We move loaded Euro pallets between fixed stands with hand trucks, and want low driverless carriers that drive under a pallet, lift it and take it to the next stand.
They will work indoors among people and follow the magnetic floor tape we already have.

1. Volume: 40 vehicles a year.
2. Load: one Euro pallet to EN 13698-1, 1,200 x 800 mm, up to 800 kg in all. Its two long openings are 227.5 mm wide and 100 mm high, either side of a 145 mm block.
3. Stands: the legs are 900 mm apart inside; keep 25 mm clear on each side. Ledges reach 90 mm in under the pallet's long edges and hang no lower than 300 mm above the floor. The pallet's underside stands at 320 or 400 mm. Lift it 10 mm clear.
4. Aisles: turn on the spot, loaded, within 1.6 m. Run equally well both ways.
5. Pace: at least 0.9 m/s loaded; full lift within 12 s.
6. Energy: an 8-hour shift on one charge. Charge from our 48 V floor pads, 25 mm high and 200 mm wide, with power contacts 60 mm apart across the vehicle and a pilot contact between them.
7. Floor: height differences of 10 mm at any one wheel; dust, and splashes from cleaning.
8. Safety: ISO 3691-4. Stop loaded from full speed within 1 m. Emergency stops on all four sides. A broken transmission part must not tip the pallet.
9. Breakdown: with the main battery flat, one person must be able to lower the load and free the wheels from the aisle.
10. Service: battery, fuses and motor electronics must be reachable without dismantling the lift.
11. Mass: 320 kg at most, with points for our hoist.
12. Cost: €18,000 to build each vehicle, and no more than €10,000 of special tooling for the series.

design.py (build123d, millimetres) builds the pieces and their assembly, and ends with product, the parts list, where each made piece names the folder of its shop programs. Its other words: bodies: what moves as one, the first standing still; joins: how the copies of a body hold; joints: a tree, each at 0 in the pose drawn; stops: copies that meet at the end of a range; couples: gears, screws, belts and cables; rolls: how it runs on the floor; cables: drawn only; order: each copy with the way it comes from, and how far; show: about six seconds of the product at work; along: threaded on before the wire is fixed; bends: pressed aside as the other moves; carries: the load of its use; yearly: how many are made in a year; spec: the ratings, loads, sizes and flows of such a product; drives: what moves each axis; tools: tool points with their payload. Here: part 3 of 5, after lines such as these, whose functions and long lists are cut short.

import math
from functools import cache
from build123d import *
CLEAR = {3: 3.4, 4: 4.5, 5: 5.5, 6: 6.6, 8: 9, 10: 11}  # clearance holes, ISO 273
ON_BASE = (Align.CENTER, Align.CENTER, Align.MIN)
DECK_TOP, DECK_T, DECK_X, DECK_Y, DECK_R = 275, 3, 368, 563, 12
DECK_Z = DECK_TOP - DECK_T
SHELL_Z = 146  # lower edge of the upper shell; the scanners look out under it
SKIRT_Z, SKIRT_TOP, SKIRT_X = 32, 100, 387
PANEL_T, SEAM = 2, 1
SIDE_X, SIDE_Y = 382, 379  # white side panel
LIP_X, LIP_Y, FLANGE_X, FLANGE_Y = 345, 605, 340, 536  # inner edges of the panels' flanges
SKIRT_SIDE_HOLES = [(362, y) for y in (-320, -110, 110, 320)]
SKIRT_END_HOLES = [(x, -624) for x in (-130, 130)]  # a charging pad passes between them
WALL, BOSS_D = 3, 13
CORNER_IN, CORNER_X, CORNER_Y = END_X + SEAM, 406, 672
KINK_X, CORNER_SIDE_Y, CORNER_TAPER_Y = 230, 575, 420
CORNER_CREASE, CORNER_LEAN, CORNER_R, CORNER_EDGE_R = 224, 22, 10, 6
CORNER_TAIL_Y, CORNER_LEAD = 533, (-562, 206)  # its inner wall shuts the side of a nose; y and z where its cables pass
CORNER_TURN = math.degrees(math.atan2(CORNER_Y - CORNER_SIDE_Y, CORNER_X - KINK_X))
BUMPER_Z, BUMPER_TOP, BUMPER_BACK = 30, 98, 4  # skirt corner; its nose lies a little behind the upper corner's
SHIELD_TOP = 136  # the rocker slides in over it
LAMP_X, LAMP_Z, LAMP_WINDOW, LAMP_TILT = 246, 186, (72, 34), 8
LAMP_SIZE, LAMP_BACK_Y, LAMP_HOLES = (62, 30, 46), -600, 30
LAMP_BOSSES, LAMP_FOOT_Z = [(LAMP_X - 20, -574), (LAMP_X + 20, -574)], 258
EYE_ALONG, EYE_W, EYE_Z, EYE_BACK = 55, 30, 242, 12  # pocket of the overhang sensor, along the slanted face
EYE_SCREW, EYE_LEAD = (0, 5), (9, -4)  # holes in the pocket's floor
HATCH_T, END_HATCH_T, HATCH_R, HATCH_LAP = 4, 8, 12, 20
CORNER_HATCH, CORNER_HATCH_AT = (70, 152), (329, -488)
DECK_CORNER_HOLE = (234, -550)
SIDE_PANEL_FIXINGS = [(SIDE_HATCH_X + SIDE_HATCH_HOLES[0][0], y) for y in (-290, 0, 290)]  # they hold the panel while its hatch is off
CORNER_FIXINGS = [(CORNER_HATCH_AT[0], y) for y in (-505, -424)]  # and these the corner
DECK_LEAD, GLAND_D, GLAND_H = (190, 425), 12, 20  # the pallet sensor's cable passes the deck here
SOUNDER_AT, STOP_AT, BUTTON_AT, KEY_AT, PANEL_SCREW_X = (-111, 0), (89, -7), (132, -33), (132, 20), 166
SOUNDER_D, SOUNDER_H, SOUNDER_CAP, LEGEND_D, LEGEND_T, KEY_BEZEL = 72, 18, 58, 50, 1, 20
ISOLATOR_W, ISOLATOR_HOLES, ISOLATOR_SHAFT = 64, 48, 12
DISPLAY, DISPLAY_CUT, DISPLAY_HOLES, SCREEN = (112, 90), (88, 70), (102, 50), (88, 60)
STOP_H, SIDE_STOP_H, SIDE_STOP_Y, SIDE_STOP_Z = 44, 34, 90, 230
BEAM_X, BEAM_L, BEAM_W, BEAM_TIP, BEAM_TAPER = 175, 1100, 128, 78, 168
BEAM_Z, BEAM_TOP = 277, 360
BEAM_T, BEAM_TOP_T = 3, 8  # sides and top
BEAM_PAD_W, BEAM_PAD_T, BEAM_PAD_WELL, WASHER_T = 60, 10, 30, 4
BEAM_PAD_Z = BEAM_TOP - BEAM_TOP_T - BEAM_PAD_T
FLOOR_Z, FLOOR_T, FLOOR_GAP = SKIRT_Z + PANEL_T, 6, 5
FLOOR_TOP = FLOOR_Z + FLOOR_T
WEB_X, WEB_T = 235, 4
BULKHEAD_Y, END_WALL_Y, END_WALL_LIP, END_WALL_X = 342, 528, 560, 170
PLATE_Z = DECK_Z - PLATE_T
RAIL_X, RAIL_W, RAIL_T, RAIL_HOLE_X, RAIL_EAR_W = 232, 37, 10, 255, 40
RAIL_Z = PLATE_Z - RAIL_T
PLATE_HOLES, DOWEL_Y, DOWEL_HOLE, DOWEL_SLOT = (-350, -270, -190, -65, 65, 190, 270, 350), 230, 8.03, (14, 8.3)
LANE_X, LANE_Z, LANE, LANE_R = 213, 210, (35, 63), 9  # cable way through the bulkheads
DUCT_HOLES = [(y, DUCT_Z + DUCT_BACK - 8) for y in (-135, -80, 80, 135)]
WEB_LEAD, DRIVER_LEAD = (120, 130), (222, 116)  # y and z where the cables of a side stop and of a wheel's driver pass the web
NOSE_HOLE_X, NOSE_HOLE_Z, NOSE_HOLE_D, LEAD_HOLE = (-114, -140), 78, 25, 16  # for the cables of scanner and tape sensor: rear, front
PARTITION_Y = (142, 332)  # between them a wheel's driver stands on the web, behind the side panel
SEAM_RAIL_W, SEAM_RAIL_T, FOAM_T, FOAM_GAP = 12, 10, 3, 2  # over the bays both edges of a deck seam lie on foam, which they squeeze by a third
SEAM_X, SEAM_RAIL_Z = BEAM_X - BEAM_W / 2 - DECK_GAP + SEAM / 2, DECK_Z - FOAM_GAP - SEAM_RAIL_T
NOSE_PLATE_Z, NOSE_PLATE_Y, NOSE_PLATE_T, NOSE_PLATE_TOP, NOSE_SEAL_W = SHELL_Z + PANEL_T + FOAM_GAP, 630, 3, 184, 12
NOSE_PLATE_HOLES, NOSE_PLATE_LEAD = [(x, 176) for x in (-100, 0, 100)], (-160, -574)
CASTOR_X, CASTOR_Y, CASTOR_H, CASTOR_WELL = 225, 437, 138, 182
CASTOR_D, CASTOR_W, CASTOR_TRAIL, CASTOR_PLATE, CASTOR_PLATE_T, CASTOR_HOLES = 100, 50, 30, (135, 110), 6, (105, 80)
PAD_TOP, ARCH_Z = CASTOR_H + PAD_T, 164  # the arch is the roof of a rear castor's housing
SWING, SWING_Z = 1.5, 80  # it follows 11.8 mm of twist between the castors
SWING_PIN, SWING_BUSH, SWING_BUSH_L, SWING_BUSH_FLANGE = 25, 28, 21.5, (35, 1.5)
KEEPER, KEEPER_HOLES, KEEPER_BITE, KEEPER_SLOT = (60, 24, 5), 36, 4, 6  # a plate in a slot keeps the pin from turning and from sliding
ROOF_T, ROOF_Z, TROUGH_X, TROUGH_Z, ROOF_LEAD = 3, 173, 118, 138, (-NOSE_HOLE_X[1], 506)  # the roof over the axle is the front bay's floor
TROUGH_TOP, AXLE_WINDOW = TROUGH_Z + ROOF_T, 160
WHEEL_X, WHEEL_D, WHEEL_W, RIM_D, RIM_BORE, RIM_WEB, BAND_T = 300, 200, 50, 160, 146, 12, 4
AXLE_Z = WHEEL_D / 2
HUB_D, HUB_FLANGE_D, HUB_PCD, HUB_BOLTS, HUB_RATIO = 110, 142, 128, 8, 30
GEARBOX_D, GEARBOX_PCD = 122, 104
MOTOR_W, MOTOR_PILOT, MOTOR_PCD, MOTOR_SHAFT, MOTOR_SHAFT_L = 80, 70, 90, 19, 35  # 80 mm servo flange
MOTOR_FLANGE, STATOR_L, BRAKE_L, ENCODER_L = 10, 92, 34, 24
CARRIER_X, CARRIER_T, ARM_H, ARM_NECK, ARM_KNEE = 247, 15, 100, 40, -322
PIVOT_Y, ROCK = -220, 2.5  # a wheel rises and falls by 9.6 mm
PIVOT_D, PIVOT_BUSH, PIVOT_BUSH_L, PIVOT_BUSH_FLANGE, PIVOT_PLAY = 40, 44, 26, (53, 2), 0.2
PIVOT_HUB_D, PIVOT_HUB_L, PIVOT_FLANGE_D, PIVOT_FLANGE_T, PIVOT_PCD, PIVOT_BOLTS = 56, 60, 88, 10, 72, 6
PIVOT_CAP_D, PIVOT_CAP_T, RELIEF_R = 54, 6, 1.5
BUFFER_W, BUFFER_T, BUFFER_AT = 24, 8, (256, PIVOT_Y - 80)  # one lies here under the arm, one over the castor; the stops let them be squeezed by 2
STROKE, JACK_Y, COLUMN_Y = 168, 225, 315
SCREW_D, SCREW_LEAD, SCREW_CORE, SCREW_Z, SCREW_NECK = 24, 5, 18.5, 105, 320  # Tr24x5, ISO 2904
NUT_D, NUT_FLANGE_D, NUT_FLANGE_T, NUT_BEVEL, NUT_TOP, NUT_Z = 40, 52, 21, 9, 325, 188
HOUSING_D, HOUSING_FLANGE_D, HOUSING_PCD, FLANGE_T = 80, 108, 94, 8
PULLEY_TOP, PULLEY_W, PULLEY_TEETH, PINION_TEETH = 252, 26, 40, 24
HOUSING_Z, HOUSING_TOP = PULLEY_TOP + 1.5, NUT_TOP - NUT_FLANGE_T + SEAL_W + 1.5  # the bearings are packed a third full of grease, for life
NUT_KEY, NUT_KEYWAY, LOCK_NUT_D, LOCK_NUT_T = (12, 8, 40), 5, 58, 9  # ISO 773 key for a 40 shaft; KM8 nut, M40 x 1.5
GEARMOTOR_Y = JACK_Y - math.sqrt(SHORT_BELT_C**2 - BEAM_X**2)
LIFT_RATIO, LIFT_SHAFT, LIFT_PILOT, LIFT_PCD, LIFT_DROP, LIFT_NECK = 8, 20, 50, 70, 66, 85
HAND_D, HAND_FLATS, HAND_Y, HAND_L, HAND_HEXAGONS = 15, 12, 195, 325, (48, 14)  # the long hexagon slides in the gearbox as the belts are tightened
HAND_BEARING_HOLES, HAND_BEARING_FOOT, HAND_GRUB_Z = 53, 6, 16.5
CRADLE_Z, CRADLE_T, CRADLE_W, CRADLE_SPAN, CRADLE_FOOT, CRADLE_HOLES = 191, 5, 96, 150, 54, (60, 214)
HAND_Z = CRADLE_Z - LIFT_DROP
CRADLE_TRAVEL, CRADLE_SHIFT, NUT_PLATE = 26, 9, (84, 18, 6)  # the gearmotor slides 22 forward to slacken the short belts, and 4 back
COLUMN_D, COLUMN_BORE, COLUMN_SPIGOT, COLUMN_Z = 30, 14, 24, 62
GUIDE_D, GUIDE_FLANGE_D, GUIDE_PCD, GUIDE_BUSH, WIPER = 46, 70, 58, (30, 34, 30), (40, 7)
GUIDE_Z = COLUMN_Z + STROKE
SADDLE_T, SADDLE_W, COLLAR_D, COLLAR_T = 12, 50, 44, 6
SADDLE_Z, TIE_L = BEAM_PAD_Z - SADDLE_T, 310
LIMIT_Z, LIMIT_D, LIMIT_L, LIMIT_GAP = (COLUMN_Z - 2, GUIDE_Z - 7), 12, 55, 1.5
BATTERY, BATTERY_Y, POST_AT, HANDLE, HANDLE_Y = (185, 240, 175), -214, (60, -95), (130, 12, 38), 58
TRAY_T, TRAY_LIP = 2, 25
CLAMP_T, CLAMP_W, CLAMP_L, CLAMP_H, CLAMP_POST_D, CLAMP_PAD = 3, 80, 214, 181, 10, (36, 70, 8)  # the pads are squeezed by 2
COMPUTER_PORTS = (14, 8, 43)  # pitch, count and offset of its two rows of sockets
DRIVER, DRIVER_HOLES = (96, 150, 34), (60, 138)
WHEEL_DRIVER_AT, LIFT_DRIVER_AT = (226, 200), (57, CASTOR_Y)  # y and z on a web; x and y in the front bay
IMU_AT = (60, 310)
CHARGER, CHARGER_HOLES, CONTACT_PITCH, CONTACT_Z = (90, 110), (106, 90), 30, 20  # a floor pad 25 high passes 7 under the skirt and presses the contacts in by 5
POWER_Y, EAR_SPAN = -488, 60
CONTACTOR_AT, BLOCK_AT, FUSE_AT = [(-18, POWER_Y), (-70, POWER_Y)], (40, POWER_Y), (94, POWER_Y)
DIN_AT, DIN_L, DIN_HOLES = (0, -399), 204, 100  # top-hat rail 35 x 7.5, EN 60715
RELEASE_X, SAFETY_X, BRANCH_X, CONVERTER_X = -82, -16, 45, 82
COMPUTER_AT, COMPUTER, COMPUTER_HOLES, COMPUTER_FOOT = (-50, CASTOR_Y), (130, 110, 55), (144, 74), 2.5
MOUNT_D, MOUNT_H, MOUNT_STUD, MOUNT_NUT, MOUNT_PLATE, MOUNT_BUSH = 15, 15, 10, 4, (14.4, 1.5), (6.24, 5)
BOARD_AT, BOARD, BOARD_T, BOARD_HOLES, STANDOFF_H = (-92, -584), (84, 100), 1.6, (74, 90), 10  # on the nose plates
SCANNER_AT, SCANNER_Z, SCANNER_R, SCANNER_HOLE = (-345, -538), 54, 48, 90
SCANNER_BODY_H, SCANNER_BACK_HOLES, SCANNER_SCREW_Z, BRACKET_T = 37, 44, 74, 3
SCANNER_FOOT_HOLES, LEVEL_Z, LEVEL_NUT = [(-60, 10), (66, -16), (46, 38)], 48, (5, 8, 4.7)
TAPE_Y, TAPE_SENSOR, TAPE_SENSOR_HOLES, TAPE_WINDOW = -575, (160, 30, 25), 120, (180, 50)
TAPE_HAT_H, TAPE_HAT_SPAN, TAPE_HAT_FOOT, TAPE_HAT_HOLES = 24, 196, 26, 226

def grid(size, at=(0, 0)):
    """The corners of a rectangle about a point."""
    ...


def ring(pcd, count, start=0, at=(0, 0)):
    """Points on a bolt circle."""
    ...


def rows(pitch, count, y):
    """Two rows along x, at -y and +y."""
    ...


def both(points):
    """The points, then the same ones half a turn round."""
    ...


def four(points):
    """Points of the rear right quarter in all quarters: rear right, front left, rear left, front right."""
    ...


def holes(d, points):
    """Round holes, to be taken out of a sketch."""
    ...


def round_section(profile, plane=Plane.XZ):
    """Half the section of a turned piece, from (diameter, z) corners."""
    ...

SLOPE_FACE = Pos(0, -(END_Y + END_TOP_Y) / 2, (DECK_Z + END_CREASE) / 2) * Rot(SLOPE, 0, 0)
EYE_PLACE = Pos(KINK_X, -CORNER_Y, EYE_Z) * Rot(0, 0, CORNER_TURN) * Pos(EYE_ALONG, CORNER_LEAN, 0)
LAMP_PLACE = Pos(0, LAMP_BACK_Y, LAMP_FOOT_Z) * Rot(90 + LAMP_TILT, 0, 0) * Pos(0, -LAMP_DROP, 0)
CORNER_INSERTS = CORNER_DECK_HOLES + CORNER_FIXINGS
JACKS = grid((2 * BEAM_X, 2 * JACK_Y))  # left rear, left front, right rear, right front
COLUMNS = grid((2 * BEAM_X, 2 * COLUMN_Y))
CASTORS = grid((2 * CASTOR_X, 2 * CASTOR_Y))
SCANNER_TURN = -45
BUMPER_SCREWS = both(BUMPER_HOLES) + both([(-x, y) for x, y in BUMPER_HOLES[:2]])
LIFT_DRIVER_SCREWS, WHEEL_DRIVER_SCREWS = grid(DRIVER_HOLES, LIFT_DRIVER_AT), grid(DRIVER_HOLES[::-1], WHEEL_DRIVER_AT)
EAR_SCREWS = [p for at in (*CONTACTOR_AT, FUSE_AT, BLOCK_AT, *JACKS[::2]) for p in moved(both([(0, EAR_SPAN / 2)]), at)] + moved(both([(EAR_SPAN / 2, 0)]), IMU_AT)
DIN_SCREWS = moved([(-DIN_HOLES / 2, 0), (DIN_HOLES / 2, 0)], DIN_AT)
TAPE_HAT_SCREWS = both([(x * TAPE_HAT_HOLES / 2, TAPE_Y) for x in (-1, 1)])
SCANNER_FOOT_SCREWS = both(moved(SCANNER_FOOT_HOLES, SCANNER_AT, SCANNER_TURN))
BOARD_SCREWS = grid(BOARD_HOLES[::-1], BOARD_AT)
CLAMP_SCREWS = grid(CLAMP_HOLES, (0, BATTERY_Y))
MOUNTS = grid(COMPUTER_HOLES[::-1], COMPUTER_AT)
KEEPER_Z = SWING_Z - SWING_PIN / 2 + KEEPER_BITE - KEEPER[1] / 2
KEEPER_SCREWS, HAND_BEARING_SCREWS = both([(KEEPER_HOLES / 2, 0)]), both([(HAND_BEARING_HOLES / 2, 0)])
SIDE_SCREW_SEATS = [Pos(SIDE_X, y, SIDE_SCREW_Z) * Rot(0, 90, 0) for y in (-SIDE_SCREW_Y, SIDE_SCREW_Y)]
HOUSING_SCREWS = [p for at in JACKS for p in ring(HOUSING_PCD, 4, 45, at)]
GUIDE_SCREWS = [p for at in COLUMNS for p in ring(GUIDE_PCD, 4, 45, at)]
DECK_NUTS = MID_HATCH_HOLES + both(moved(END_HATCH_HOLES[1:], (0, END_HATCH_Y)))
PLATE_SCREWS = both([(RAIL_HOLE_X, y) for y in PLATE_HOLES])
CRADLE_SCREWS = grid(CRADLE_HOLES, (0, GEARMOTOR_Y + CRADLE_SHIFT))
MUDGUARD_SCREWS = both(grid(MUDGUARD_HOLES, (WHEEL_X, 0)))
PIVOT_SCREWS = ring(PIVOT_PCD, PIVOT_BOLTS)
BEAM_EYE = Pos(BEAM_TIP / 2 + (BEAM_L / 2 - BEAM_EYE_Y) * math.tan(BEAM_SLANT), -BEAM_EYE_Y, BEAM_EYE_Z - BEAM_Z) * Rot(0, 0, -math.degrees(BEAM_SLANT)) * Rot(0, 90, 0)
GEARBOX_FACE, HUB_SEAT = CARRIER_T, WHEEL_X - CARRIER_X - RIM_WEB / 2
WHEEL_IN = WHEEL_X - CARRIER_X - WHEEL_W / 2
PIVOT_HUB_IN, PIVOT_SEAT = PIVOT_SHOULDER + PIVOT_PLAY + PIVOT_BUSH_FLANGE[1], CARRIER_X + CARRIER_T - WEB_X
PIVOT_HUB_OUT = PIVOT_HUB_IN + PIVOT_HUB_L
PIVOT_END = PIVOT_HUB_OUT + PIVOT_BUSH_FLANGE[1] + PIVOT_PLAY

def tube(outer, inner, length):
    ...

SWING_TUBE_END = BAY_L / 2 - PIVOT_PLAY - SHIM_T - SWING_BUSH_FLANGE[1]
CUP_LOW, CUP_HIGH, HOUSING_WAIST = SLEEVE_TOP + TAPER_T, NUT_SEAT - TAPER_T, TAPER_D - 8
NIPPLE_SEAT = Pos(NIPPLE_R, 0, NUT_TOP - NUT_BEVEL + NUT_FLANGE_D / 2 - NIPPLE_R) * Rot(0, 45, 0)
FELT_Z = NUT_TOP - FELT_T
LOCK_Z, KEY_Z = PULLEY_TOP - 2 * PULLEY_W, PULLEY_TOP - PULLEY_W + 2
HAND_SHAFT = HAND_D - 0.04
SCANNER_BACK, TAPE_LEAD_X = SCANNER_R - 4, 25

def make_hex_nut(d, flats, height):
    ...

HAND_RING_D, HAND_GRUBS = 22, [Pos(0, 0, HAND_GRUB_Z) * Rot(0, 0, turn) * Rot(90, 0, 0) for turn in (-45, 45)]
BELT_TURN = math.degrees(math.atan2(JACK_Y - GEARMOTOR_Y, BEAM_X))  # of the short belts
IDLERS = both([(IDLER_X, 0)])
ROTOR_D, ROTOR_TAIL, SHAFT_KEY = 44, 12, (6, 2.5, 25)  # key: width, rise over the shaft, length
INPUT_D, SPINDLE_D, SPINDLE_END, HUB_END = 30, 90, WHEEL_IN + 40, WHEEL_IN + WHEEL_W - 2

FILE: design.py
def make_gearbox_input(length):
    """The keyed sleeve that takes the motor's shaft; it ends in the sun or bevel pinion."""
    with BuildPart() as sleeve:
        revolve(round_section([(MOTOR_SHAFT, 8), (INPUT_D, 8), (INPUT_D, length), (0, length), (0, MOTOR_SHAFT_L + 0.2), (MOTOR_SHAFT, MOTOR_SHAFT_L + 0.2)]), Axis.Z)
        with Locations((MOTOR_SHAFT / 2, 0, 0)):
            Box(2 * SHAFT_KEY[1] + 0.4, SHAFT_KEY[0], MOTOR_SHAFT_L, align=ON_BASE, mode=Mode.SUBTRACT)
    return sleeve.part


def make_hub_gearbox():
    with BuildPart() as case:
        revolve(round_section([(INPUT_D + 0.1, GEARBOX_FACE - 8), (MOTOR_PILOT - 0.04, GEARBOX_FACE - 8), (MOTOR_PILOT - 0.04, GEARBOX_FACE), (GEARBOX_D, GEARBOX_FACE), (GEARBOX_D, WHEEL_IN - 0.1),
                               (SPINDLE_D, WHEEL_IN - 0.1), (SPINDLE_D, SPINDLE_END), (INPUT_D + 0.1, SPINDLE_END)]), Axis.Z)
        with Locations(*[(x, y, GEARBOX_FACE) for x, y in ring(GEARBOX_PCD, 4)]):
            Cylinder(8 / 2, 12, align=ON_BASE, mode=Mode.SUBTRACT)
    return case.part


def make_wheel_hub():
    d = HUB_D - 0.04
    with BuildPart() as hub:
        revolve(round_section([(SPINDLE_D + 0.1, WHEEL_IN), (d, WHEEL_IN), (d, HUB_SEAT - 10), (HUB_FLANGE_D, HUB_SEAT - 10), (HUB_FLANGE_D, HUB_SEAT), (d, HUB_SEAT), (d, HUB_END - 3), (d - 6, HUB_END),
                               (0, HUB_END), (0, SPINDLE_END + 1), (SPINDLE_D + 0.1, SPINDLE_END + 1)]), Axis.Z)
        with Locations(*[(x, y, HUB_SEAT) for x, y in ring(HUB_PCD, HUB_BOLTS)]):
            Hole(6 / 2, 10)
    return hub.part


def make_tyre():
    with BuildPart() as tyre:
        with Locations((0, 0, WHEEL_IN)):
            Cylinder(WHEEL_D / 2, WHEEL_W, align=ON_BASE)
        fillet(tyre.edges().filter_by(GeomType.CIRCLE), 5)
        Hole(RIM_D / 2 + BAND_T)
    return tyre.part


def make_tyre_band():
    with BuildPart() as band:
        with Locations((0, 0, WHEEL_IN)):
            add(tube(RIM_D + 2 * BAND_T, RIM_D, WHEEL_W))
        chamfer(band.edges().filter_by(GeomType.CIRCLE).filter_by(lambda e: e.radius < RIM_D / 2 + 1), 1)
    return band.part

LIFT_SHOULDER, LIFT_SHAFT_END, LIFT_INNER = LOCK_Z - CRADLE_Z, PULLEY_TOP - CRADLE_Z - 0.5, INPUT_D / 2 + 0.5 - LIFT_DROP
LIFT_STAGE, LIFT_SOCKET_END = 50, 155  # from the motor's flange: where the planetary stage ends, and the through shaft
LIFT_INPUT = Location(Plane((0, -LIFT_NECK, -LIFT_DROP), x_dir=(-1, 0, 0), z_dir=(0, 1, 0)))


def make_lift_gearbox():
    """A planetary stage and a three-way mitre box: its output face lies on z = 0, the motor comes from -y, and the through shaft leaves toward +y."""
    with BuildPart() as case:
        with Locations((0, 0, -LIFT_DROP)):
            Box(MOTOR_W, MOTOR_W, MOTOR_W)
        chamfer(case.edges().filter_by(Axis.X).group_by(Axis.Y)[-1].sort_by(Axis.Z)[0], 20)
        revolve(round_section([(0, 3), (LIFT_PILOT, 3), (LIFT_PILOT, 0), (MOTOR_W + 2, 0), (MOTOR_W + 2, -20), (MOTOR_W - 4, -22), (MOTOR_W - 4, -LIFT_DROP), (0, -LIFT_DROP)]), Axis.Z)
        with BuildSketch(Plane(LIFT_INPUT)):
            RectangleRounded(MOTOR_W, MOTOR_W, 8)
        extrude(amount=LIFT_NECK - MOTOR_W / 2)
        with Locations(LIFT_INPUT):
            Cylinder(MOTOR_PILOT / 2, 5, align=ON_BASE, mode=Mode.SUBTRACT)
            Cylinder(INPUT_D / 2 + 0.05, LIFT_SOCKET_END, align=ON_BASE, mode=Mode.SUBTRACT)
            with Locations(*ring(MOTOR_PCD, 4, 45)):
                Cylinder(5 / 2, 14, align=ON_BASE, mode=Mode.SUBTRACT)
        with Locations((0, 0, 3)):
            Hole(25.1 / 2, LIFT_DROP)
        with Locations(*ring(LIFT_PCD, 4, 45)):
            Hole(6 / 2, 14)
    return case.part


def make_lift_shaft():
    with BuildPart() as shaft:
        revolve(round_section([(0, LIFT_INNER), (25, LIFT_INNER), (25, LIFT_SHOULDER), (LIFT_SHAFT, LIFT_SHOULDER), (LIFT_SHAFT, LIFT_SHAFT_END), (6, LIFT_SHAFT_END),
                               (6, LIFT_SHAFT_END - 18), (0, LIFT_SHAFT_END - 18)]), Axis.Z)
        with Locations((LIFT_SHAFT / 2, 0, LIFT_SHAFT_END - 2)):
            Box(2 * SHAFT_KEY[1], SHAFT_KEY[0], 45, align=(Align.CENTER, Align.CENTER, Align.MAX))
    return shaft.part


def make_lift_through_shaft():
    """It turns as fast as the pinions, and takes the hand drive in a hexagon bore."""
    with BuildPart() as shaft:
        with Locations((0, 0, LIFT_STAGE + 0.5)):
            Cylinder(INPUT_D / 2, LIFT_SOCKET_END - LIFT_STAGE - 0.5, align=ON_BASE)
        with BuildSketch(Plane.XY.offset(LIFT_SOCKET_END)):
            RegularPolygon(HAND_FLATS / 2 + 0.05, 6, major_radius=False)
        extrude(amount=-HAND_HEXAGONS[0], mode=Mode.SUBTRACT)
    return shaft.part


CASTOR_AXLE, CASTOR_RACE, CASTOR_CROWN = (0, -CASTOR_TRAIL, CASTOR_D / 2 - CASTOR_H), 16, 4


def make_castor_plate():
    with BuildPart() as plate:
        with BuildSketch():
            RectangleRounded(*CASTOR_PLATE, 10)
            add(holes(CLEAR[10], grid(CASTOR_HOLES)), mode=Mode.SUBTRACT)
        extrude(amount=-CASTOR_PLATE_T)
        revolve(round_section([(0, 0), (84, 0), (84, -CASTOR_RACE), (20, -CASTOR_RACE), (20, -CASTOR_RACE - 12.1), (36, -CASTOR_RACE - 12.1), (36, -CASTOR_RACE - 17), (0, -CASTOR_RACE - 17)]), Axis.Z)
    return plate.part


def make_castor_fork():
    _, y, z = CASTOR_AXLE
    top = -CASTOR_RACE - 0.05
    with BuildPart() as fork:
        with BuildSketch(Plane.YZ.offset(CASTOR_W / 2 + 3)):
            Polygon((-34, top - 6), (34, top - 6), (y + 15, z - 6), (y - 16, z), align=None)
            with Locations((y, z)):
                Circle(16)
        extrude(amount=5)
        mirror(about=Plane.YZ)
        with Locations((0, 0, top - 6)):
            Cylinder(48, 12)
            Hole(10.05)
        with Locations(CASTOR_AXLE):
            Cylinder(6, CASTOR_W + 24, rotation=(0, 90, 0))
            with GridLocations(CASTOR_W + 3.1, 0, 2, 1):
                Cylinder(10, 2.9, rotation=(0, 90, 0))
    return fork.part


def make_castor_wheel():
    """The crowned tread swivels with less scrub."""
    x, r, shoulder = CASTOR_W / 2, CASTOR_D / 2, CASTOR_D / 2 - CASTOR_CROWN
    with BuildPart() as wheel:
        with BuildSketch(Plane(CASTOR_AXLE)):
            with BuildLine():
                Polyline((-x, shoulder), (-x, 6.05), (x, 6.05), (x, shoulder))
                ThreePointArc((x, shoulder), (0, r), (-x, shoulder))
            make_face()
        revolve(axis=Axis(CASTOR_AXLE, (1, 0, 0)))
    return wheel.part


# ---------------------------------------------------------------- Bought: controls and lamps
# Each seats on z = 0 and faces +z; its neck and terminals lie behind the panel.

NECK_D, NECK_L, PANEL_NUT_D, PANEL_NUT_H, STOP_DEEP, BUTTON_DEEP = 22, 13, 29, 6, 47, 34


def make_stop_body():
    with BuildPart() as body:
        revolve(round_section([(0, -NECK_L), (NECK_D, -NECK_L), (NECK_D, 0), (29.5, 0), (29.5, 10), (27.5, 11), (18.3, 11), (18.3, 5), (0, 5)]), Axis.Z)
    return body.part


def make_stop_head(height):
    with BuildPart() as head:
        with Locations((0, 0, height - 17)):
            Cylinder(40 / 2, 17, align=ON_BASE)
        fillet(head.edges().group_by(Axis.Z)[-1], 9)
        fillet(head.edges().group_by(Axis.Z)[0], 1.5)
        revolve(round_section([(0, 9), (18.2, 9), (18.2, 15), (28, 15), (28, height - 16), (0, height - 16)]), Axis.Z)
    return head.part


def make_stop_contacts():
    with BuildPart() as contacts:
        with Locations((0, 0, -NECK_L - 3)):
            Box(29.5, 29.5, 6)
        with Locations((0, 0, -STOP_DEEP)):
            with GridLocations(10, 0, 3, 1):
                Box(9.5, 38, STOP_DEEP - NECK_L - 6, align=ON_BASE)
    return contacts.part


def make_panel_nut():
    with BuildPart() as nut:
        add(tube(PANEL_NUT_D, NECK_D, PANEL_NUT_H))
        with PolarLocations(PANEL_NUT_D / 2, 6):
            Box(2.5, 3, 3 * PANEL_NUT_H, mode=Mode.SUBTRACT)
    return nut.part


def make_sounder():
    with BuildPart() as sounder:
        revolve(round_section([(0, -BUTTON_DEEP), (NECK_D - 2, -BUTTON_DEEP), (NECK_D - 2, -NECK_L), (NECK_D, -NECK_L), (NECK_D, 0), (SOUNDER_D, 0), (SOUNDER_D, 4), (SOUNDER_D - 6, 7), (0, 7)]), Axis.Z)
        with BuildSketch(Plane.XY.offset(7)) as cap:
            RegularPolygon(SOUNDER_CAP / 2, 8, major_radius=False, rotation=22.5)
            fillet(cap.vertices(), 8)
        extrude(amount=SOUNDER_H - 7, taper=10)
        with Locations((0, 0, SOUNDER_H)):
            Hole(SOUNDER_CAP / 2 - 8, 1)
    return sounder.part


def make_button(neck, bezel):
    with BuildPart() as button:
        revolve(round_section([(0, -BUTTON_DEEP), (neck - 2, -BUTTON_DEEP), (neck - 2, -NECK_L), (neck, -NECK_L), (neck, 0), (bezel, 0), (bezel, 2), (bezel - 3, 4), (neck - 2, 4), (neck - 2, 3), (0, 3)]), Axis.Z)
    return button.part


def make_key_switch():
    with BuildPart() as switch:
        add(make_button(16, KEY_BEZEL - 1))
        with BuildSketch():
            RectangleRounded(KEY_BEZEL, KEY_BEZEL, 4)
        extrude(amount=2)
        with Locations((0, 0, 3)):
            Box(2, 9, 8, mode=Mode.SUBTRACT)
    return switch.part


ISOLATOR_PLATE_T, ISOLATOR_DEEP, BEZEL_T, DISPLAY_DEEP = 6, 50, 6, 34


def make_isolator_plate():
    with BuildPart() as plate:
        with BuildSketch():
            RectangleRounded(ISOLATOR_W, ISOLATOR_W, 6)
        extrude(amount=ISOLATOR_PLATE_T)
        with Locations((0, 0, ISOLATOR_PLATE_T)):
            add(tube(56, 46, 8))
        Hole(4.1)
        with GridLocations(ISOLATOR_HOLES, ISOLATOR_HOLES, 2, 2):
            Hole(CLEAR[4] / 2)
    return plate.part


def make_isolator_knob():
    with BuildPart() as knob:
        revolve(round_section([(0, -12), (8, -12), (8, -1.5), (11, -1.5), (11, -0.1), (8, -0.1), (8, ISOLATOR_PLATE_T), (44, ISOLATOR_PLATE_T), (44, ISOLATOR_PLATE_T + 9), (0, ISOLATOR_PLATE_T + 9)]), Axis.Z)
        with BuildSketch(Plane.XY.offset(ISOLATOR_PLATE_T + 9)):
            SlotOverall(42, 12)
        extrude(amount=15, taper=5)
    return knob.part


def make_isolator_body():
    with BuildPart() as body:
        with BuildSketch(Plane.XY.offset(-PANEL_T)):
            RectangleRounded(58, 58, 4)
        extrude(amount=PANEL_T - ISOLATOR_DEEP)
        with Locations((0, 0, -PANEL_T)):
            Hole(4.05, 12)
            with GridLocations(ISOLATOR_HOLES, ISOLATOR_HOLES, 2, 2):
                Hole(4 / 2, 12)
    return body.part


def make_display():
    with BuildPart() as display:
        with BuildSketch():
            RectangleRounded(*DISPLAY, 4)
        extrude(amount=BEZEL_T)
        with BuildSketch():
            RectangleRounded(DISPLAY_CUT[0] - 1, DISPLAY_CUT[1] - 1, 3)
        extrude(amount=-DISPLAY_DEEP)
        with Locations((0, 0, BEZEL_T)):
            Box(*SCREEN, 3, mode=Mode.SUBTRACT)
        with GridLocations(*DISPLAY_HOLES, 2, 2):
            Cylinder(3 / 2, BEZEL_T - 1, align=ON_BASE, mode=Mode.SUBTRACT)
    return display.part


def make_block(length, width, height):
    with BuildPart() as block:
        Box(length, width, height, align=ON_BASE)
    return block.part


def make_spotlight():
    with BuildPart() as lamp:
        with BuildSketch():
            RectangleRounded(*LAMP_SIZE[:2], 6)
        extrude(amount=LAMP_SIZE[2] - 3)
        with Locations((0, 0, 22)):  # cooling grooves
            with GridLocations(8, LAMP_SIZE[1], 6, 2):
                Box(3, 6, 24, mode=Mode.SUBTRACT)
        with GridLocations(LAMP_HOLES, 0, 2, 1):
            Cylinder(4 / 2, 9, align=ON_BASE, mode=Mode.SUBTRACT)
    return lamp.part


def make_spotlight_lens():
    with BuildPart() as lens:
        with BuildSketch(Plane.XY.offset(LAMP_SIZE[2] - 3)):
            RectangleRounded(LAMP_SIZE[0] - 4, LAMP_SIZE[1] - 4, 5)
        extrude(amount=2)
        with Locations((0, 0, LAMP_SIZE[2] - 1)):
            with GridLocations(LAMP_SIZE[0] / 2 - 3, 0, 2, 1):
                Cone(11, 7, 3, align=ON_BASE)
    return lens.part


def make_overhang_sensor():
    rise, fall = DECK_Z - EYE_Z - 1, CORNER_LEAN / (DECK_Z - CORNER_CREASE)
    with BuildPart() as sensor:
        with BuildSketch(Plane.YZ):
            Polygon((1 - fall * rise, 0), (EYE_BACK - 0.4, 0), (EYE_BACK - 0.4, rise), (3, rise), (2, rise - 2), align=None)
        extrude(amount=EYE_W / 2 - 0.5, both=True)
        with Locations(EYE_SCREW):
            Cylinder(4 / 2, 9, align=ON_BASE, mode=Mode.SUBTRACT)
    return sensor.part


def make_plug(head, hole, panel):
    with BuildPart() as plug:
        revolve(round_section([(0, 2), (head - 3, 2), (head, 0.8), (head, 0), (hole - 0.1, 0), (hole - 0.1, -panel), (hole + 0.8, -panel), (hole - 2, -panel - 5),
                               (hole - 3, -panel - 5), (hole - 3, 0), (0, 0)]), Axis.Z)
    return plug.part


def make_grommet(d, panel):
    """A snap-in bush; its barbs catch under z = 0."""
    with BuildPart() as grommet:
        revolve(round_section([(d - 3, -4), (d - 1.5, -4), (d + 0.8, 0), (d - 0.1, 0), (d - 0.1, panel), (d + 4, panel), (d + 3, panel + 1.5), (d - 2, panel + 1.5), (d - 3, panel)]), Axis.Z)
    return grommet.part


def make_lane_grommet():
    """The same, oblong."""
    outline = lambda grow: RectangleRounded(LANE[0] + grow, LANE[1] + grow, LANE_R + grow / 2)
    with BuildPart() as grommet:
        for z, grow in ((-4, -1.5), (0, 0.8)):
            with BuildSketch(Plane.XY.offset(z)):
                outline(grow)
        loft()
        for z, grow, height in ((0, -0.1, WEB_T), (WEB_T, 4, 1.5)):
            with BuildSketch(Plane.XY.offset(z)):
                outline(grow)
            extrude(amount=height)
        with BuildSketch():
            outline(-3)
        extrude(amount=10, both=True, mode=Mode.SUBTRACT)
    return grommet.part


def make_cable_gland():
    with BuildPart() as gland:
        add(make_hex_nut(GLAND_D - 2, 15, 5))
        revolve(round_section([(4.4, -8), (GLAND_D, -8), (GLAND_D, 7), (15, 7), (15, GLAND_H - 4), (10, GLAND_H), (4.4, GLAND_H)]), Axis.Z)
    return gland.part


# ---------------------------------------------------------------- Bought: sensors, supply and controllers


def make_scanner():
    with BuildPart() as scanner:
        with BuildSketch():
            Circle(SCANNER_R)
            with Locations((0, SCANNER_BACK / 2)):
                Rectangle(68, SCANNER_BACK)
            with Locations((0, SCANNER_BACK + 10)):
                Rectangle(2 * SCANNER_R, 20, mode=Mode.SUBTRACT)
        extrude(amount=SCANNER_BODY_H)
        with Locations((SCANNER_R, 12, SCANNER_SCREW_Z - SCANNER_Z)):  # M12 plug
            Cylinder(7, 30, rotation=(0, 90, 0))
        with Locations(Plane.XZ.offset(-SCANNER_BACK)):
            with Locations(*[(x * SCANNER_BACK_HOLES / 2, SCANNER_SCREW_Z - SCANNER_Z) for x in (-1, 1)]):
                Cylinder(5 / 2, 10, align=ON_BASE, mode=Mode.SUBTRACT)
    return scanner.part


def make_scanner_hood():
    base, top = SCANNER_BODY_H, SHELL_Z - SCANNER_Z - 1
    with BuildPart() as hood:
        revolve(round_section([(0, base), (84, base), (84, base + 9), (60, base + 11), (78, top - 8), (84, top - 8), (84, top - 2), (80, top), (0, top)]), Axis.Z)
    return hood.part


def make_tape_sensor():
    with BuildPart() as sensor:
        Box(*TAPE_SENSOR, align=(Align.CENTER, Align.CENTER, Align.MAX))
        chamfer(sensor.edges().filter_by(Axis.X), 2)
        with GridLocations(TAPE_SENSOR_HOLES, 0, 2, 1):
            Hole(4 / 2, 10)
    return sensor.part


def make_limit_sensor():
    with BuildPart() as sensor:
        revolve(round_section([(0, 0), (LIMIT_D - 2, 0), (LIMIT_D - 2, 3), (LIMIT_D, 3), (LIMIT_D, LIMIT_L), (0, LIMIT_L)]), Axis.Z)
    return sensor.part


def make_pallet_sensor():
    with BuildPart() as sensor:
        revolve(round_section([(0, -30), (8, -30), (8, 0), (11, 0), (10, 1), (0, 1)]), Axis.Z)
    return sensor.part


def make_battery():
    with BuildPart() as battery:
        Box(*BATTERY, align=ON_BASE)
        fillet(battery.edges().filter_by(Axis.Z), 10)
        with Locations((POST_AT[0], POST_AT[1], BATTERY[2]), (-POST_AT[0], POST_AT[1], BATTERY[2]), (0, -POST_AT[1], BATTERY[2])):  # two plugs and the charging socket
            Box(44, 30, 18, align=ON_BASE)
        with Locations((0, POST_AT[1], BATTERY[2])):  # data socket
            Box(20, 30, 18, align=ON_BASE)
        for y in (-HANDLE_Y, HANDLE_Y):
            with BuildSketch(Plane((0, y, BATTERY[2]), x_dir=(1, 0, 0), z_dir=(0, -1, 0))):  # bow handle
                RectangleRounded(HANDLE[0], 2 * HANDLE[2], 16)
                offset(amount=-10, mode=Mode.SUBTRACT)
            extrude(amount=HANDLE[1] / 2, both=True)
    return battery.part


DRIVER_PLUGS = [*[(x, y) for x in (-28, 28) for y in (-40, 0, 40)], (0, 0)]


def make_driver():
    with BuildPart() as driver:
        with BuildSketch():
            RectangleRounded(*DRIVER[:2], 3)
            add(holes(CLEAR[5], grid(DRIVER_HOLES)), mode=Mode.SUBTRACT)
        extrude(amount=4)
        Box(DRIVER[0], DRIVER[1] - 26, DRIVER[2], align=ON_BASE)
        with Locations((0, 0, DRIVER[2])):  # plugs for supply, motor, encoder, bus, safe torque off and brake release
            with Locations(*DRIVER_PLUGS):
                Box(20, 28, 8, align=ON_BASE)
    return driver.part


def eared(length, width):
    """A foot with a hole for an M5 screw at each end."""
    with BuildPart() as foot:
        with BuildSketch():
            SlotOverall(length, width)
            add(holes(CLEAR[5], [(-EAR_SPAN / 2, 0), (EAR_SPAN / 2, 0)]), mode=Mode.SUBTRACT)
        extrude(amount=4)
    return foot.part


CONTACTOR_H, FUSE_H, TERMINAL_H, IMU_H, REEL_H, REEL_NOSE = 72, 40, 48, 24, 34, 6


def make_contactor():
    with BuildPart() as contactor:
        add(eared(EAR_SPAN + 14, 18))
        Cylinder(23, CONTACTOR_H - 12, align=ON_BASE)
        with GridLocations(24, 0, 2, 1):
            Cylinder(8, CONTACTOR_H, align=ON_BASE)
    return contactor.part


def make_eared_box(width, height):
    with BuildPart() as box:
        add(eared(EAR_SPAN + 14, 18))
        with BuildSketch():
            RectangleRounded(EAR_SPAN - 14, width, 3)
        extrude(amount=height)
    return box.part


def make_height_sensor():
    """A draw-wire reel; the wire leaves by the nose on top."""
    with BuildPart() as sensor:
        add(make_eared_box(36, REEL_H))
        Cylinder(5, REEL_H + REEL_NOSE, align=ON_BASE)
    return sensor.part


def make_charging_block():
    with BuildPart() as block:
        with BuildSketch():
            RectangleRounded(CHARGER_HOLES[0] + 14, CHARGER[1], 5)
            add(holes(CLEAR[5], grid(CHARGER_HOLES)), mode=Mode.SUBTRACT)
        extrude(amount=4)
        with BuildSketch(Plane.XY.offset(-FLOOR_T - 2)):
            RectangleRounded(*CHARGER, 4)
        extrude(amount=28)
    return block.part


def make_charging_contact():
    with BuildPart() as contact:
        with BuildSketch(Plane.YZ):  # ramps at both ends ride up on the pad
            Trapezoid(CHARGER[1] - 10, FLOOR_Z - 2 - CONTACT_Z, 30, align=(Align.CENTER, Align.MIN), rotation=180)
        extrude(amount=9, both=True)
    return contact.part


DIN_W, DIN_H = 35, 7.5


def make_din_rail():
    with BuildPart() as rail:
        with BuildSketch(Plane.YZ):
            half = [(13.5, 0), (13.5, DIN_H - 1), (DIN_W / 2, DIN_H - 1), (DIN_W / 2, DIN_H), (12.5, DIN_H), (12.5, 1)]
            Polygon(*half, *[(-y, z) for y, z in half[::-1]], align=None)
        extrude(amount=DIN_L / 2, both=True)
        with GridLocations(DIN_HOLES, 0, 2, 1):
            Hole(CLEAR[5] / 2)
    return rail.part


def make_rail_device(size, modules, tiers):
    """A case that clips over the flanges of the top-hat rail, with rows of plugs on top."""
    with BuildPart() as device:
        with Locations((0, 0, 3)):
            Box(size[0], size[1], size[2] - 3, align=ON_BASE)
        with BuildSketch(Plane.YZ):
            half = [(DIN_W / 2 + 1, 3), (DIN_W / 2 - 0.7, DIN_H - 1), (DIN_W / 2, DIN_H - 1), (DIN_W / 2, DIN_H)]
            Polygon(*half, *[(-y, z) for y, z in half[::-1]], align=None)
            with Locations((-DIN_W / 2 - 3, 3), (DIN_W / 2 + 3, 3)):  # slits behind the two catches
                Rectangle(2, 36)
        extrude(amount=size[0], both=True, mode=Mode.SUBTRACT)
        with Locations((0, 0, size[2])):
            with GridLocations(size[0] / modules, (size[1] - 24) / (tiers - 1), modules, tiers):
                Box(size[0] / modules - 2, 16, 8, align=ON_BASE)
    return device.part


def make_computer():
    with BuildPart() as computer:
        with BuildSketch():
            RectangleRounded(COMPUTER_HOLES[0] + MOUNT_D, COMPUTER_HOLES[1] + MOUNT_D, 4)
            add(holes(CLEAR[4], grid(COMPUTER_HOLES)), mode=Mode.SUBTRACT)
        extrude(amount=COMPUTER_FOOT)
        Box(*COMPUTER, align=ON_BASE)
        with Locations((0, 0, COMPUTER[2])):  # cooling fins between two rows of sockets
            with GridLocations(10, 0, 12, 1):
                Box(6, COMPUTER[1] - 50, 20, mode=Mode.SUBTRACT)
            with Locations(*rows(*COMPUTER_PORTS)):
                Box(11, 15, 4, align=ON_BASE)
    return computer.part


def make_mount_stud():
    with BuildPart() as plate:
        Cylinder(MOUNT_PLATE[0] / 2, MOUNT_PLATE[1], align=ON_BASE)
        with Locations((0, 0, -MOUNT_STUD)):
            Cylinder(4 / 2, MOUNT_STUD, align=ON_BASE)
        chamfer(plate.faces().sort_by(Axis.Z)[0].edges(), 0.48)
    return plate.part


def make_mount_top():
    with BuildPart() as plate:
        with Locations(Pos(0, 0, MOUNT_H) * Rot(180, 0, 0)):
            for d, height in (MOUNT_PLATE, MOUNT_BUSH):
                Cylinder(d / 2, height, align=ON_BASE)
            Cylinder(4 / 2, MOUNT_NUT, align=ON_BASE, mode=Mode.SUBTRACT)
    return plate.part


def make_mount_rubber():
    with BuildPart() as rubber:
        with Locations((0, 0, MOUNT_H / 2)):
            Cylinder(MOUNT_D / 2, MOUNT_H - 2 * MOUNT_PLATE[1])
        with Locations((0, 0, MOUNT_H)):
            Hole(MOUNT_BUSH[0] / 2, MOUNT_BUSH[1])
    return rubber.part


# ---------------------------------------------------------------- Where each copy stands

HERE, FLIP, QUARTER = Location(), Rot(180, 0, 0), Rot(0, 0, 90)
AHEAD, ASTERN, RIGHTWARD = Rot(-90, 0, 0), Rot(90, 0, 0), Rot(0, 90, 0)
TURNS = [HERE, Rot(0, 0, 180)]  # rear then front; right then left
AXLES = [turn * Location(Plane((CARRIER_X, 0, AXLE_Z), x_dir=(0, 1, 0), z_dir=(1, 0, 0))) for turn in TURNS]
PIVOTS = [Location(Plane((side * WEB_X, PIVOT_Y, AXLE_Z), x_dir=(0, side, 0), z_dir=(side, 0, 0))) for side in (1, -1)]
GEARMOTOR = Pos(0, GEARMOTOR_Y, CRADLE_Z)
MOTORS = [*AXLES, GEARMOTOR * LIFT_INPUT]  # right, left, lift
SLOPES = [turn * SLOPE_FACE for turn in TURNS]
STOP_SEATS = [*[slope * Pos(*STOP_AT) for slope in SLOPES], Pos(SIDE_X, SIDE_STOP_Y, SIDE_STOP_Z) * Rot(0, 90, 0), Pos(-SIDE_X, SIDE_STOP_Y, SIDE_STOP_Z) * Rot(0, -90, 0)]
STOPS = [seat * Pos(0, 0, LEGEND_T) for seat in STOP_SEATS]
CORNERS = [(turn, hand) for hand in (1, -1) for turn in TURNS]  # rear right, front left, rear left, front right
LAMPS = [turn * Pos(hand * LAMP_X, 0, 0) * LAMP_PLACE for turn, hand in CORNERS]
LEFT_EYE = Pos(-KINK_X, -CORNER_Y, EYE_Z) * Rot(0, 0, -CORNER_TURN) * Pos(-EYE_ALONG, CORNER_LEAN, 0)
EYES = [turn * (EYE_PLACE if hand > 0 else LEFT_EYE) for turn, hand in CORNERS]
SCANNERS = [turn * Pos(*SCANNER_AT, 0) * Rot(0, 0, SCANNER_TURN) for turn in TURNS]
TAPE_SENSORS = [turn * Pos(0, TAPE_Y, FLOOR_TOP + TAPE_HAT_H - BRACKET_T) for turn in TURNS]
BOARDS = [turn * Pos(*BOARD_AT, NOSE_PLATE_Z + STANDOFF_H) * Rot(0, 0, -90) for turn in TURNS]
WHEEL_DRIVERS = [Pos(0, *WHEEL_DRIVER_AT) * turn * Pos(WEB_X + WEB_T, 0, 0) * RIGHTWARD for turn in TURNS]
SWING_AXIS, KEEPER_PLACE = Pos(0, CASTOR_Y, SWING_Z) * AHEAD, Pos(0, END_WALL_Y + WEB_T, KEEPER_Z) * AHEAD
CASTOR_SEATS = [Pos(x, y, CASTOR_H) * (QUARTER if y > 0 else HERE) for x, y in CASTORS]
TUBE_ENDS = [SWING_AXIS * end * Pos(0, 0, SWING_TUBE_END) for end in (HERE, FLIP)]
HAND_BEARING = Pos(0, BULKHEAD_Y, HAND_Z) * ASTERN
SEAMS = [turn * side for turn in TURNS[::-1] for side in (HERE, Rot(0, 180, 0))]  # two at the rear, two at the front
LIMITS = [Pos(0, COLUMN_Y, z) * turn * Pos(BEAM_X + COLLAR_D / 2 + LIMIT_GAP, 0, 0) * Rot(0, 90, 0) for turn in TURNS for z in LIMIT_Z]
PALLET_EYE = Pos(BEAM_X, 0, BEAM_Z) * TURNS[1] * BEAM_EYE
BATTERY_PLACE = Pos(0, BATTERY_Y, FLOOR_TOP + TRAY_T)
COMPUTER_PLACE = Pos(*COMPUTER_AT, TROUGH_TOP + MOUNT_H) * QUARTER
PANEL_SCREWS = [turn * seat for turn, hand in CORNERS for seat in (SLOPE_FACE * Pos(hand * PANEL_SCREW_X, 0, 0), TURNS[hand < 0] * SIDE_SCREW_SEATS[hand < 0])]  # of each corner: end, side
SADDLES = [Pos(x, y, SADDLE_Z) * Rot(0, 0, 0 if y > 0 else 180) for x, y in JACKS]
NIPPLES = [Pos(x, y, 0) * NIPPLE_SEAT for x, y in JACKS]  # they turn with the nuts, and are reached with the beams raised
UPPER, LOWER = PULLEY_TOP - PULLEY_W, LOCK_Z  # the two belt levels
IDLER_PLACES = [Pos(*at, z) for at, z in zip(IDLERS, (UPPER, LOWER))]


def on(points, z, turn=HERE):
    return [Pos(x, y, z) * turn for x, y in points]


def within(places, points, z=0, turn=HERE):
    return [place * spot for place in places for spot in on(points, z, turn)]


def by_corner(points, z, turn=HERE):
    return [end * Pos(hand * x, y, z) * turn for end, hand in CORNERS for x, y in points]


def pulley_place(k, z):
    x, y = JACKS[k]
    return Pos(x, y, z) if x * y > 0 else Pos(x, y, z + PULLEY_W) * FLIP


ORIGIN = [(0, 0)]
PLACES = {
    "Floor plate": on(ORIGIN, FLOOR_Z),
    "Bulkhead": [Pos(0, -BULKHEAD_Y, 0)],
    "Front bulkhead": [Pos(0, BULKHEAD_Y, 0) * TURNS[1]],
    "End wall": TURNS[:1],
    "Front end wall": TURNS[1:],
    "Axle roof": [HERE],
    "Stop lug": TURNS,
    "Side partition": [Pos(0, y + PANEL_T * k, 0) * turn for k, turn in enumerate(TURNS) for y in PARTITION_Y],
    "Seam rail": [Pos(0, 0, SEAM_RAIL_Z + SEAM_RAIL_T / 2) * seam for seam in SEAMS],
    "Seam seal": [Pos(0, 0, DECK_Z - FOAM_GAP + FOAM_T / 2) * seam for seam in SEAMS],
    "Swing axle": [Pos(0, CASTOR_Y, 0)],
    **dict.fromkeys(("Axle tube", "Axle pin"), [SWING_AXIS]),
    "Axle bush": TUBE_ENDS,
    "Axle shim": within(TUBE_ENDS, ORIGIN, SWING_BUSH_FLANGE[1] + PIVOT_PLAY),
    "Pin keeper": [KEEPER_PLACE],
    "Keeper screw": within([KEEPER_PLACE], KEEPER_SCREWS, KEEPER[2]),
    "Castor pad": [Pos(0, CASTOR_Y, CASTOR_H) * turn * Pos(CASTOR_X, 0, 0) for turn in TURNS],
    "Web": on([(WEB_X, 0), (-WEB_X - WEB_T, 0)], 0),
    "Pivot post": PIVOTS,
    "Castor guard": [Pos(0, y, 0) * TURNS[x < 0] for x, y in CASTORS[::2]],
    "Top rail": within(TURNS, [(RAIL_HOLE_X, 0)], RAIL_Z),
    "Corner shield": [turn * (Pos(0, 0, FLOOR_TOP) if hand > 0 else Pos(0, 0, SHIELD_TOP) * Rot(0, 180, 0)) for turn, hand in CORNERS],
    "Dowel": on(both([(RAIL_HOLE_X, DOWEL_Y)]), RAIL_Z + 1),
    "Castor plate": CASTOR_SEATS,
    **dict.fromkeys(("Castor fork", "Castor wheel"), on(CASTORS, CASTOR_H)),
    "Castor screw": within(CASTOR_SEATS, grid(CASTOR_HOLES), -CASTOR_PLATE_T, FLIP),
    "Carrier": [AXLES[0], Pos(-2 * CARRIER_X - CARRIER_T, 0, 0) * AXLES[0]],
    "Rocker pad": on([(CASTOR_X, -CASTOR_Y), (-CASTOR_X, -CASTOR_Y)], CASTOR_H),
    **dict.fromkeys(("Hub gearbox", "Hub gearbox input", "Wheel hub", "Rim", "Tyre", "Tyre band"), AXLES),
    **dict.fromkeys(("Motor stator", "Motor brake", "Motor encoder", "Motor rotor"), MOTORS),
    "Motor screw": within(MOTORS, ring(MOTOR_PCD, 4, 45), -MOTOR_FLANGE, FLIP),
    "Gearbox screw": within(AXLES, ring(GEARBOX_PCD, 4), 0, FLIP),
    "Rim screw": within(AXLES, ring(HUB_PCD, HUB_BOLTS), HUB_SEAT + RIM_WEB),
    **dict.fromkeys(("Pivot pin", "Pivot hub"), PIVOTS),
    "Pivot pin screw": within(PIVOTS, PIVOT_SCREWS, -PIVOT_FLANGE_T, FLIP),
    "Pivot hub screw": within(PIVOTS, PIVOT_SCREWS, PIVOT_SEAT + PIVOT_FLANGE_T),
    "Pivot bush": [pivot * end for pivot in PIVOTS for end in (Pos(0, 0, PIVOT_HUB_IN) * FLIP, Pos(0, 0, PIVOT_HUB_OUT))],
    "Pivot cap": within(PIVOTS, ORIGIN, PIVOT_END),
    "Pivot cap screw": within(PIVOTS, ORIGIN, PIVOT_END + PIVOT_CAP_T),
    "Buffer": [Pos(side * x, y, z) for x, y, z in ((*BUFFER_AT, FLOOR_TOP), (WEB_X - BUFFER_W / 2 + WEB_T + 2, -CASTOR_Y, PAD_TOP)) for side in (1, -1)],
    "Mudguard": within(TURNS, [(WHEEL_X, 0)], FLOOR_TOP),
    "Mudguard screw": on(MUDGUARD_SCREWS, FLOOR_TOP + PANEL_T),
    "Rail screw": on(PLATE_SCREWS, DECK_Z),
    "Jack plate": on(ORIGIN, PLATE_Z),
    **dict.fromkeys(("Jack housing", "Lift nut", "Lift screw"), on(JACKS, 0)),
    "Jack seal": on(JACKS, HOUSING_TOP, FLIP) + on(JACKS, HOUSING_Z),
    "Seal sleeve": on(JACKS, PULLEY_TOP),
    "Thread wiper": on(JACKS, FELT_Z),
    "Grease nipple": NIPPLES,
    "Wire eye": on(JACKS[::2], SCREW_Z, FLIP),
    "Height sensor": on(JACKS[::2], FLOOR_TOP, Rot(0, 0, 90)),
    **dict.fromkeys(("Bearing cup", "Bearing cone"), on(JACKS, CUP_HIGH) + on(JACKS, CUP_LOW, FLIP)),
    "Housing screw": on(HOUSING_SCREWS, DECK_Z + FLANGE_T),
    "Nut key": within(on(JACKS, KEY_Z), [(NUT_D / 2 - NUT_KEYWAY, 0)]),
    "Nut pulley": [pulley_place(k, z) for k, z in ((1, LOWER), (1, UPPER), (3, LOWER), (3, UPPER), (0, LOWER), (2, UPPER))],

    "Pulley spacer": [Pos(*JACKS[0], UPPER), Pos(*JACKS[2], LOWER)],
    "Lock nut": on(JACKS, LOCK_Z - LOCK_NUT_T),
    "Column guide": on(COLUMNS, 0),
    "Column bush": on(COLUMNS, GUIDE_Z + 1) + on(COLUMNS, SADDLE_Z - WIPER[1] - 1.5 - GUIDE_BUSH[2]),
    "Wiper": on(COLUMNS, SADDLE_Z - WIPER[1] - 0.5),
    "Guide screw": on(GUIDE_SCREWS, DECK_Z + FLANGE_T),
    "Gearmotor cradle": [Pos(0, GEARMOTOR_Y, PLATE_Z) * FLIP],
    **dict.fromkeys(("Lift gearbox", "Lift gearbox shaft"), [GEARMOTOR]),
    **dict.fromkeys(("Lift gearbox input", "Lift gearbox through shaft"), MOTORS[2:]),
    "Lift gearbox screw": within([GEARMOTOR], ring(LIFT_PCD, 4, 45), CRADLE_T),
    "Pinion": [Pos(0, GEARMOTOR_Y, LOWER), Pos(0, GEARMOTOR_Y, PULLEY_TOP) * FLIP],
    "Hand drive": [Pos(0, HAND_Y, HAND_Z) * AHEAD],
    **dict.fromkeys(("Hand bearing", "Hand bearing ring"), [HAND_BEARING]),
    "Hand bearing screw": within([HAND_BEARING], HAND_BEARING_SCREWS, HAND_BEARING_FOOT),
    "Grub screw": [HAND_BEARING * grub * Pos(0, 0, HAND_SHAFT / 2 + 4) for grub in HAND_GRUBS],
    "Hand drive plug": [Pos(0, END_WALL_Y + WEB_T, HAND_Z) * AHEAD],
    "Pinion washer": [Pos(0, GEARMOTOR_Y, PULLEY_TOP)],
    "Pinion screw": [Pos(0, GEARMOTOR_Y, PULLEY_TOP + 2)],
    "Nut plate": on([(0, y) for _, y in CRADLE_SCREWS[:2]], PLATE_Z - CRADLE_T - NUT_PLATE[2]),
    "Cradle screw": on(CRADLE_SCREWS, DECK_Z),
    "Short belt": [Pos(0, GEARMOTOR_Y, z + PULLEY_W / 2) * turn for z, turn in ((UPPER, Rot(0, 0, 180 - BELT_TURN) * FLIP), (LOWER, Rot(0, 0, BELT_TURN)))],
    "Long belt": [Pos(-BEAM_X, 0, LOWER + PULLEY_W / 2) * TURNS[1], Pos(BEAM_X, 0, UPPER + PULLEY_W / 2)],
    **dict.fromkeys(("Idler axle", "Idler roller"), IDLER_PLACES),
    "Idler spacer": on(IDLERS[1:], PLATE_Z - PULLEY_W),
    "Idler washer": on(IDLERS, DECK_Z),
    "Idler screw": on(IDLERS[:1], DECK_Z + 2),
    "Long idler screw": on(IDLERS[1:], DECK_Z + 2),
    "Column": on(COLUMNS, 0),
    "Stop collar": on(COLUMNS, COLUMN_Z),
    "Tie rod": on(COLUMNS, BEAM_PAD_Z + BEAM_PAD_T),
    "Tie nut": on(COLUMNS, COLUMN_Z - COLLAR_T, FLIP),
    "Saddle": SADDLES,
    "Saddle washer": on(JACKS, BEAM_PAD_Z),
    "Saddle screw": on(JACKS, BEAM_PAD_Z + WASHER_T),
    "Beam top": on([(-BEAM_X, 0), (BEAM_X, 0)], BEAM_TOP - BEAM_TOP_T),
    "Beam pad": within(SADDLES, ORIGIN, SADDLE_T),
    "Beam side": [Pos(-BEAM_X, 0, BEAM_Z) * turn for turn in TURNS] + [Pos(BEAM_X, 0, BEAM_Z)],
    "Beam sensor side": [Pos(BEAM_X, 0, BEAM_Z) * TURNS[1]],
    "Pallet sensor": [PALLET_EYE],
    "Pallet sensor nut": [PALLET_EYE * Pos(0, 0, -BEAM_T - 4)],
    "Limit sensor": LIMITS,
    "Limit sensor nut": [Pos(0, COLUMN_Y, z) * turn * Pos(x, 0, 0) * Rot(0, 90, 0) for turn in TURNS for x in (WEB_X - 6, WEB_X + WEB_T) for z in LIMIT_Z],
    "Cable tray": TURNS,
    "Cable tray screw": [turn * Pos(WEB_X - TRAY_T, y, z) * Rot(0, -90, 0) for turn in TURNS for y, z in DUCT_HOLES],
    "Battery tray": [Pos(0, BATTERY_Y, FLOOR_TOP)],
    "Battery": [BATTERY_PLACE],
    "Clamp post": on(CLAMP_SCREWS, FLOOR_TOP + TRAY_T),
    "Battery clamp": within([BATTERY_PLACE], ORIGIN, CLAMP_H),
    "Clamp pad": within([BATTERY_PLACE], both([(POST_AT[0], 0)]), CLAMP_H - CLAMP_PAD[2]),
    "Clamp screw": on(CLAMP_SCREWS, FLOOR_TOP + TRAY_T + CLAMP_H + CLAMP_T),
    "Servo driver": [*WHEEL_DRIVERS, Pos(*LIFT_DRIVER_AT, TROUGH_TOP)],  # right, left, lift
    "Driver screw": within(WHEEL_DRIVERS, grid(DRIVER_HOLES), 4) + on(LIFT_DRIVER_SCREWS, TROUGH_TOP + 4),
    "Contactor": on(CONTACTOR_AT, FLOOR_TOP, QUARTER),
    "Main fuse": on([FUSE_AT], FLOOR_TOP, QUARTER),
    "Power terminals": on([BLOCK_AT], FLOOR_TOP, QUARTER),
    "Inertial sensor": on([IMU_AT], FLOOR_TOP),
    "Brake release unit": on([(RELEASE_X, DIN_AT[1])], FLOOR_TOP),
    "Branch fuses": on([(BRANCH_X, DIN_AT[1])], FLOOR_TOP),
    "Charging block": on(ORIGIN, FLOOR_TOP),
    "Charging contact": on([(k * CONTACT_PITCH, 0) for k in (-1, 0, 1)], FLOOR_Z - 2),  # minus, pilot, plus
    "Foot screw": on(EAR_SCREWS + grid(CHARGER_HOLES), FLOOR_TOP + 4),
    "Top-hat rail": on([DIN_AT], FLOOR_TOP),
    "Safety controller": on([(SAFETY_X, DIN_AT[1])], FLOOR_TOP),
    "Converter": on([(CONVERTER_X, DIN_AT[1])], FLOOR_TOP),
    "Top-hat screw": on(DIN_SCREWS, FLOOR_TOP + 1),
    **dict.fromkeys(("Mount stud", "Mount rubber", "Mount top"), on(MOUNTS, TROUGH_TOP)),
    "Computer": [COMPUTER_PLACE],
    "Computer screw": within([COMPUTER_PLACE], grid(COMPUTER_HOLES), COMPUTER_FOOT),
    "Nose plate": TURNS,
    "Nose seal": within(TURNS, [(0, -LIP_Y - NOSE_SEAL_W)], NOSE_PLATE_Z - FOAM_T),
    "Nose plate screw": [turn * Pos(x, -END_WALL_Y - WEB_T - NOSE_PLATE_T, z) * ASTERN for turn in TURNS for x, z in NOSE_PLATE_HOLES],
    "Standoff": on(both(BOARD_SCREWS), NOSE_PLATE_Z),
    "Lamp board": BOARDS,
    "Board screw": on(both(BOARD_SCREWS), NOSE_PLATE_Z + STANDOFF_H + BOARD_T),
    "Wall grommet": [turn * Pos(x, -END_WALL_Y, NOSE_HOLE_Z) * ASTERN for turn, x in zip(TURNS, NOSE_HOLE_X)] + [Pos(0, *WEB_LEAD) * turn * Pos(WEB_X, 0, 0) * RIGHTWARD for turn in TURNS],
    "Lane grommet": within(TURNS, [(-LANE_X, -BULKHEAD_Y), (LANE_X, -BULKHEAD_Y)], LANE_Z, ASTERN) + [Pos(0, *DRIVER_LEAD) * turn * Pos(WEB_X, 0, 0) * RIGHTWARD for turn in TURNS],
    "Lead grommet": [turn * Pos(hand * (CORNER_IN + WALL), *CORNER_LEAD) * Rot(0, -90 * hand, 0) for turn, hand in CORNERS] + on(both([NOSE_PLATE_LEAD]), NOSE_PLATE_Z) + on([ROOF_LEAD], ROOF_Z),
    "Cable gland": on([DECK_LEAD], DECK_Z, FLIP),
    "Gland nut": on([DECK_LEAD], DECK_TOP),
    "Scanner bracket": within(SCANNERS, ORIGIN, LEVEL_Z),
    **dict.fromkeys(("Scanner", "Scanner hood"), within(SCANNERS, ORIGIN, SCANNER_Z)),
    "Scanner screw": within(SCANNERS, [(x * SCANNER_BACK_HOLES / 2, SCANNER_BACK + BRACKET_T) for x in (-1, 1)], SCANNER_SCREW_Z, Rot(-90, 0, 0)),
    "Levelling nut": on(SCANNER_FOOT_SCREWS, LEVEL_Z - LEVEL_NUT[2]) + on(SCANNER_FOOT_SCREWS, LEVEL_Z + BRACKET_T),
    "Scanner foot screw": on(SCANNER_FOOT_SCREWS, FLOOR_Z, FLIP),
    "Tape sensor bracket": within(TURNS, [(0, TAPE_Y)], FLOOR_TOP),
    "Tape sensor": TAPE_SENSORS,
    "Tape sensor screw": within(TAPE_SENSORS, [(-TAPE_SENSOR_HOLES / 2, 0), (TAPE_SENSOR_HOLES / 2, 0)], BRACKET_T),
    "Tape bracket screw": on(TAPE_HAT_SCREWS, FLOOR_TOP + BRACKET_T),
    **dict.fromkeys(("Skirt side", "Skirt end", "Right bumper", "Left bumper", "Right corner", "Left corner"), TURNS),
    "Skirt screw": on(both(SKIRT_SIDE_HOLES + SKIRT_END_HOLES), SKIRT_Z, FLIP),
    "Bumper post": on(BUMPER_SCREWS, FLOOR_TOP),
    "Bumper screw": on(BUMPER_SCREWS, BUMPER_TOP - 4),
    "Side deck": within(TURNS, ORIGIN, DECK_Z),
    "Centre deck": on(ORIGIN, DECK_Z),
    "Deck nut": on(DECK_NUTS, DECK_Z, FLIP),
    "Top insert": by_corner(CORNER_INSERTS, DECK_Z),
    "Lamp insert": by_corner(LAMP_BOSSES, LAMP_FOOT_Z, FLIP),
    "Lug insert": within(PANEL_SCREWS, ORIGIN, -PANEL_T),
    "Overhang sensor": EYES,
    "Overhang sensor screw": within(EYES, [EYE_SCREW], -WALL, FLIP),
    "Lamp bracket": [turn * Pos(hand * LAMP_X, 0, 0) for turn, hand in CORNERS],
    **dict.fromkeys(("Spotlight", "Spotlight lens"), LAMPS),
    "Spotlight screw": within(LAMPS, [(-LAMP_HOLES / 2, 0), (LAMP_HOLES / 2, 0)], -PANEL_T, FLIP),
    "Lamp bracket screw": by_corner(LAMP_BOSSES, LAMP_FOOT_Z - PANEL_T, FLIP),
    "Corner hatch": [Pos(x, y, DECK_TOP + (HATCH_T if x * y > 0 else 0)) * Rot(0, 0, 0 if y < 0 else 180) * Rot(0, 180 if x * y > 0 else 0, 0) for x, y in four([CORNER_HATCH_AT])],
    "Corner screw": by_corner([DECK_CORNER_HOLE], DECK_TOP),
    "Cover screw": by_corner(CORNER_FIXINGS, DECK_TOP) + on(both(SIDE_PANEL_FIXINGS), DECK_TOP),
    "Right panel": TURNS[:1],
    "Left panel": TURNS[1:],
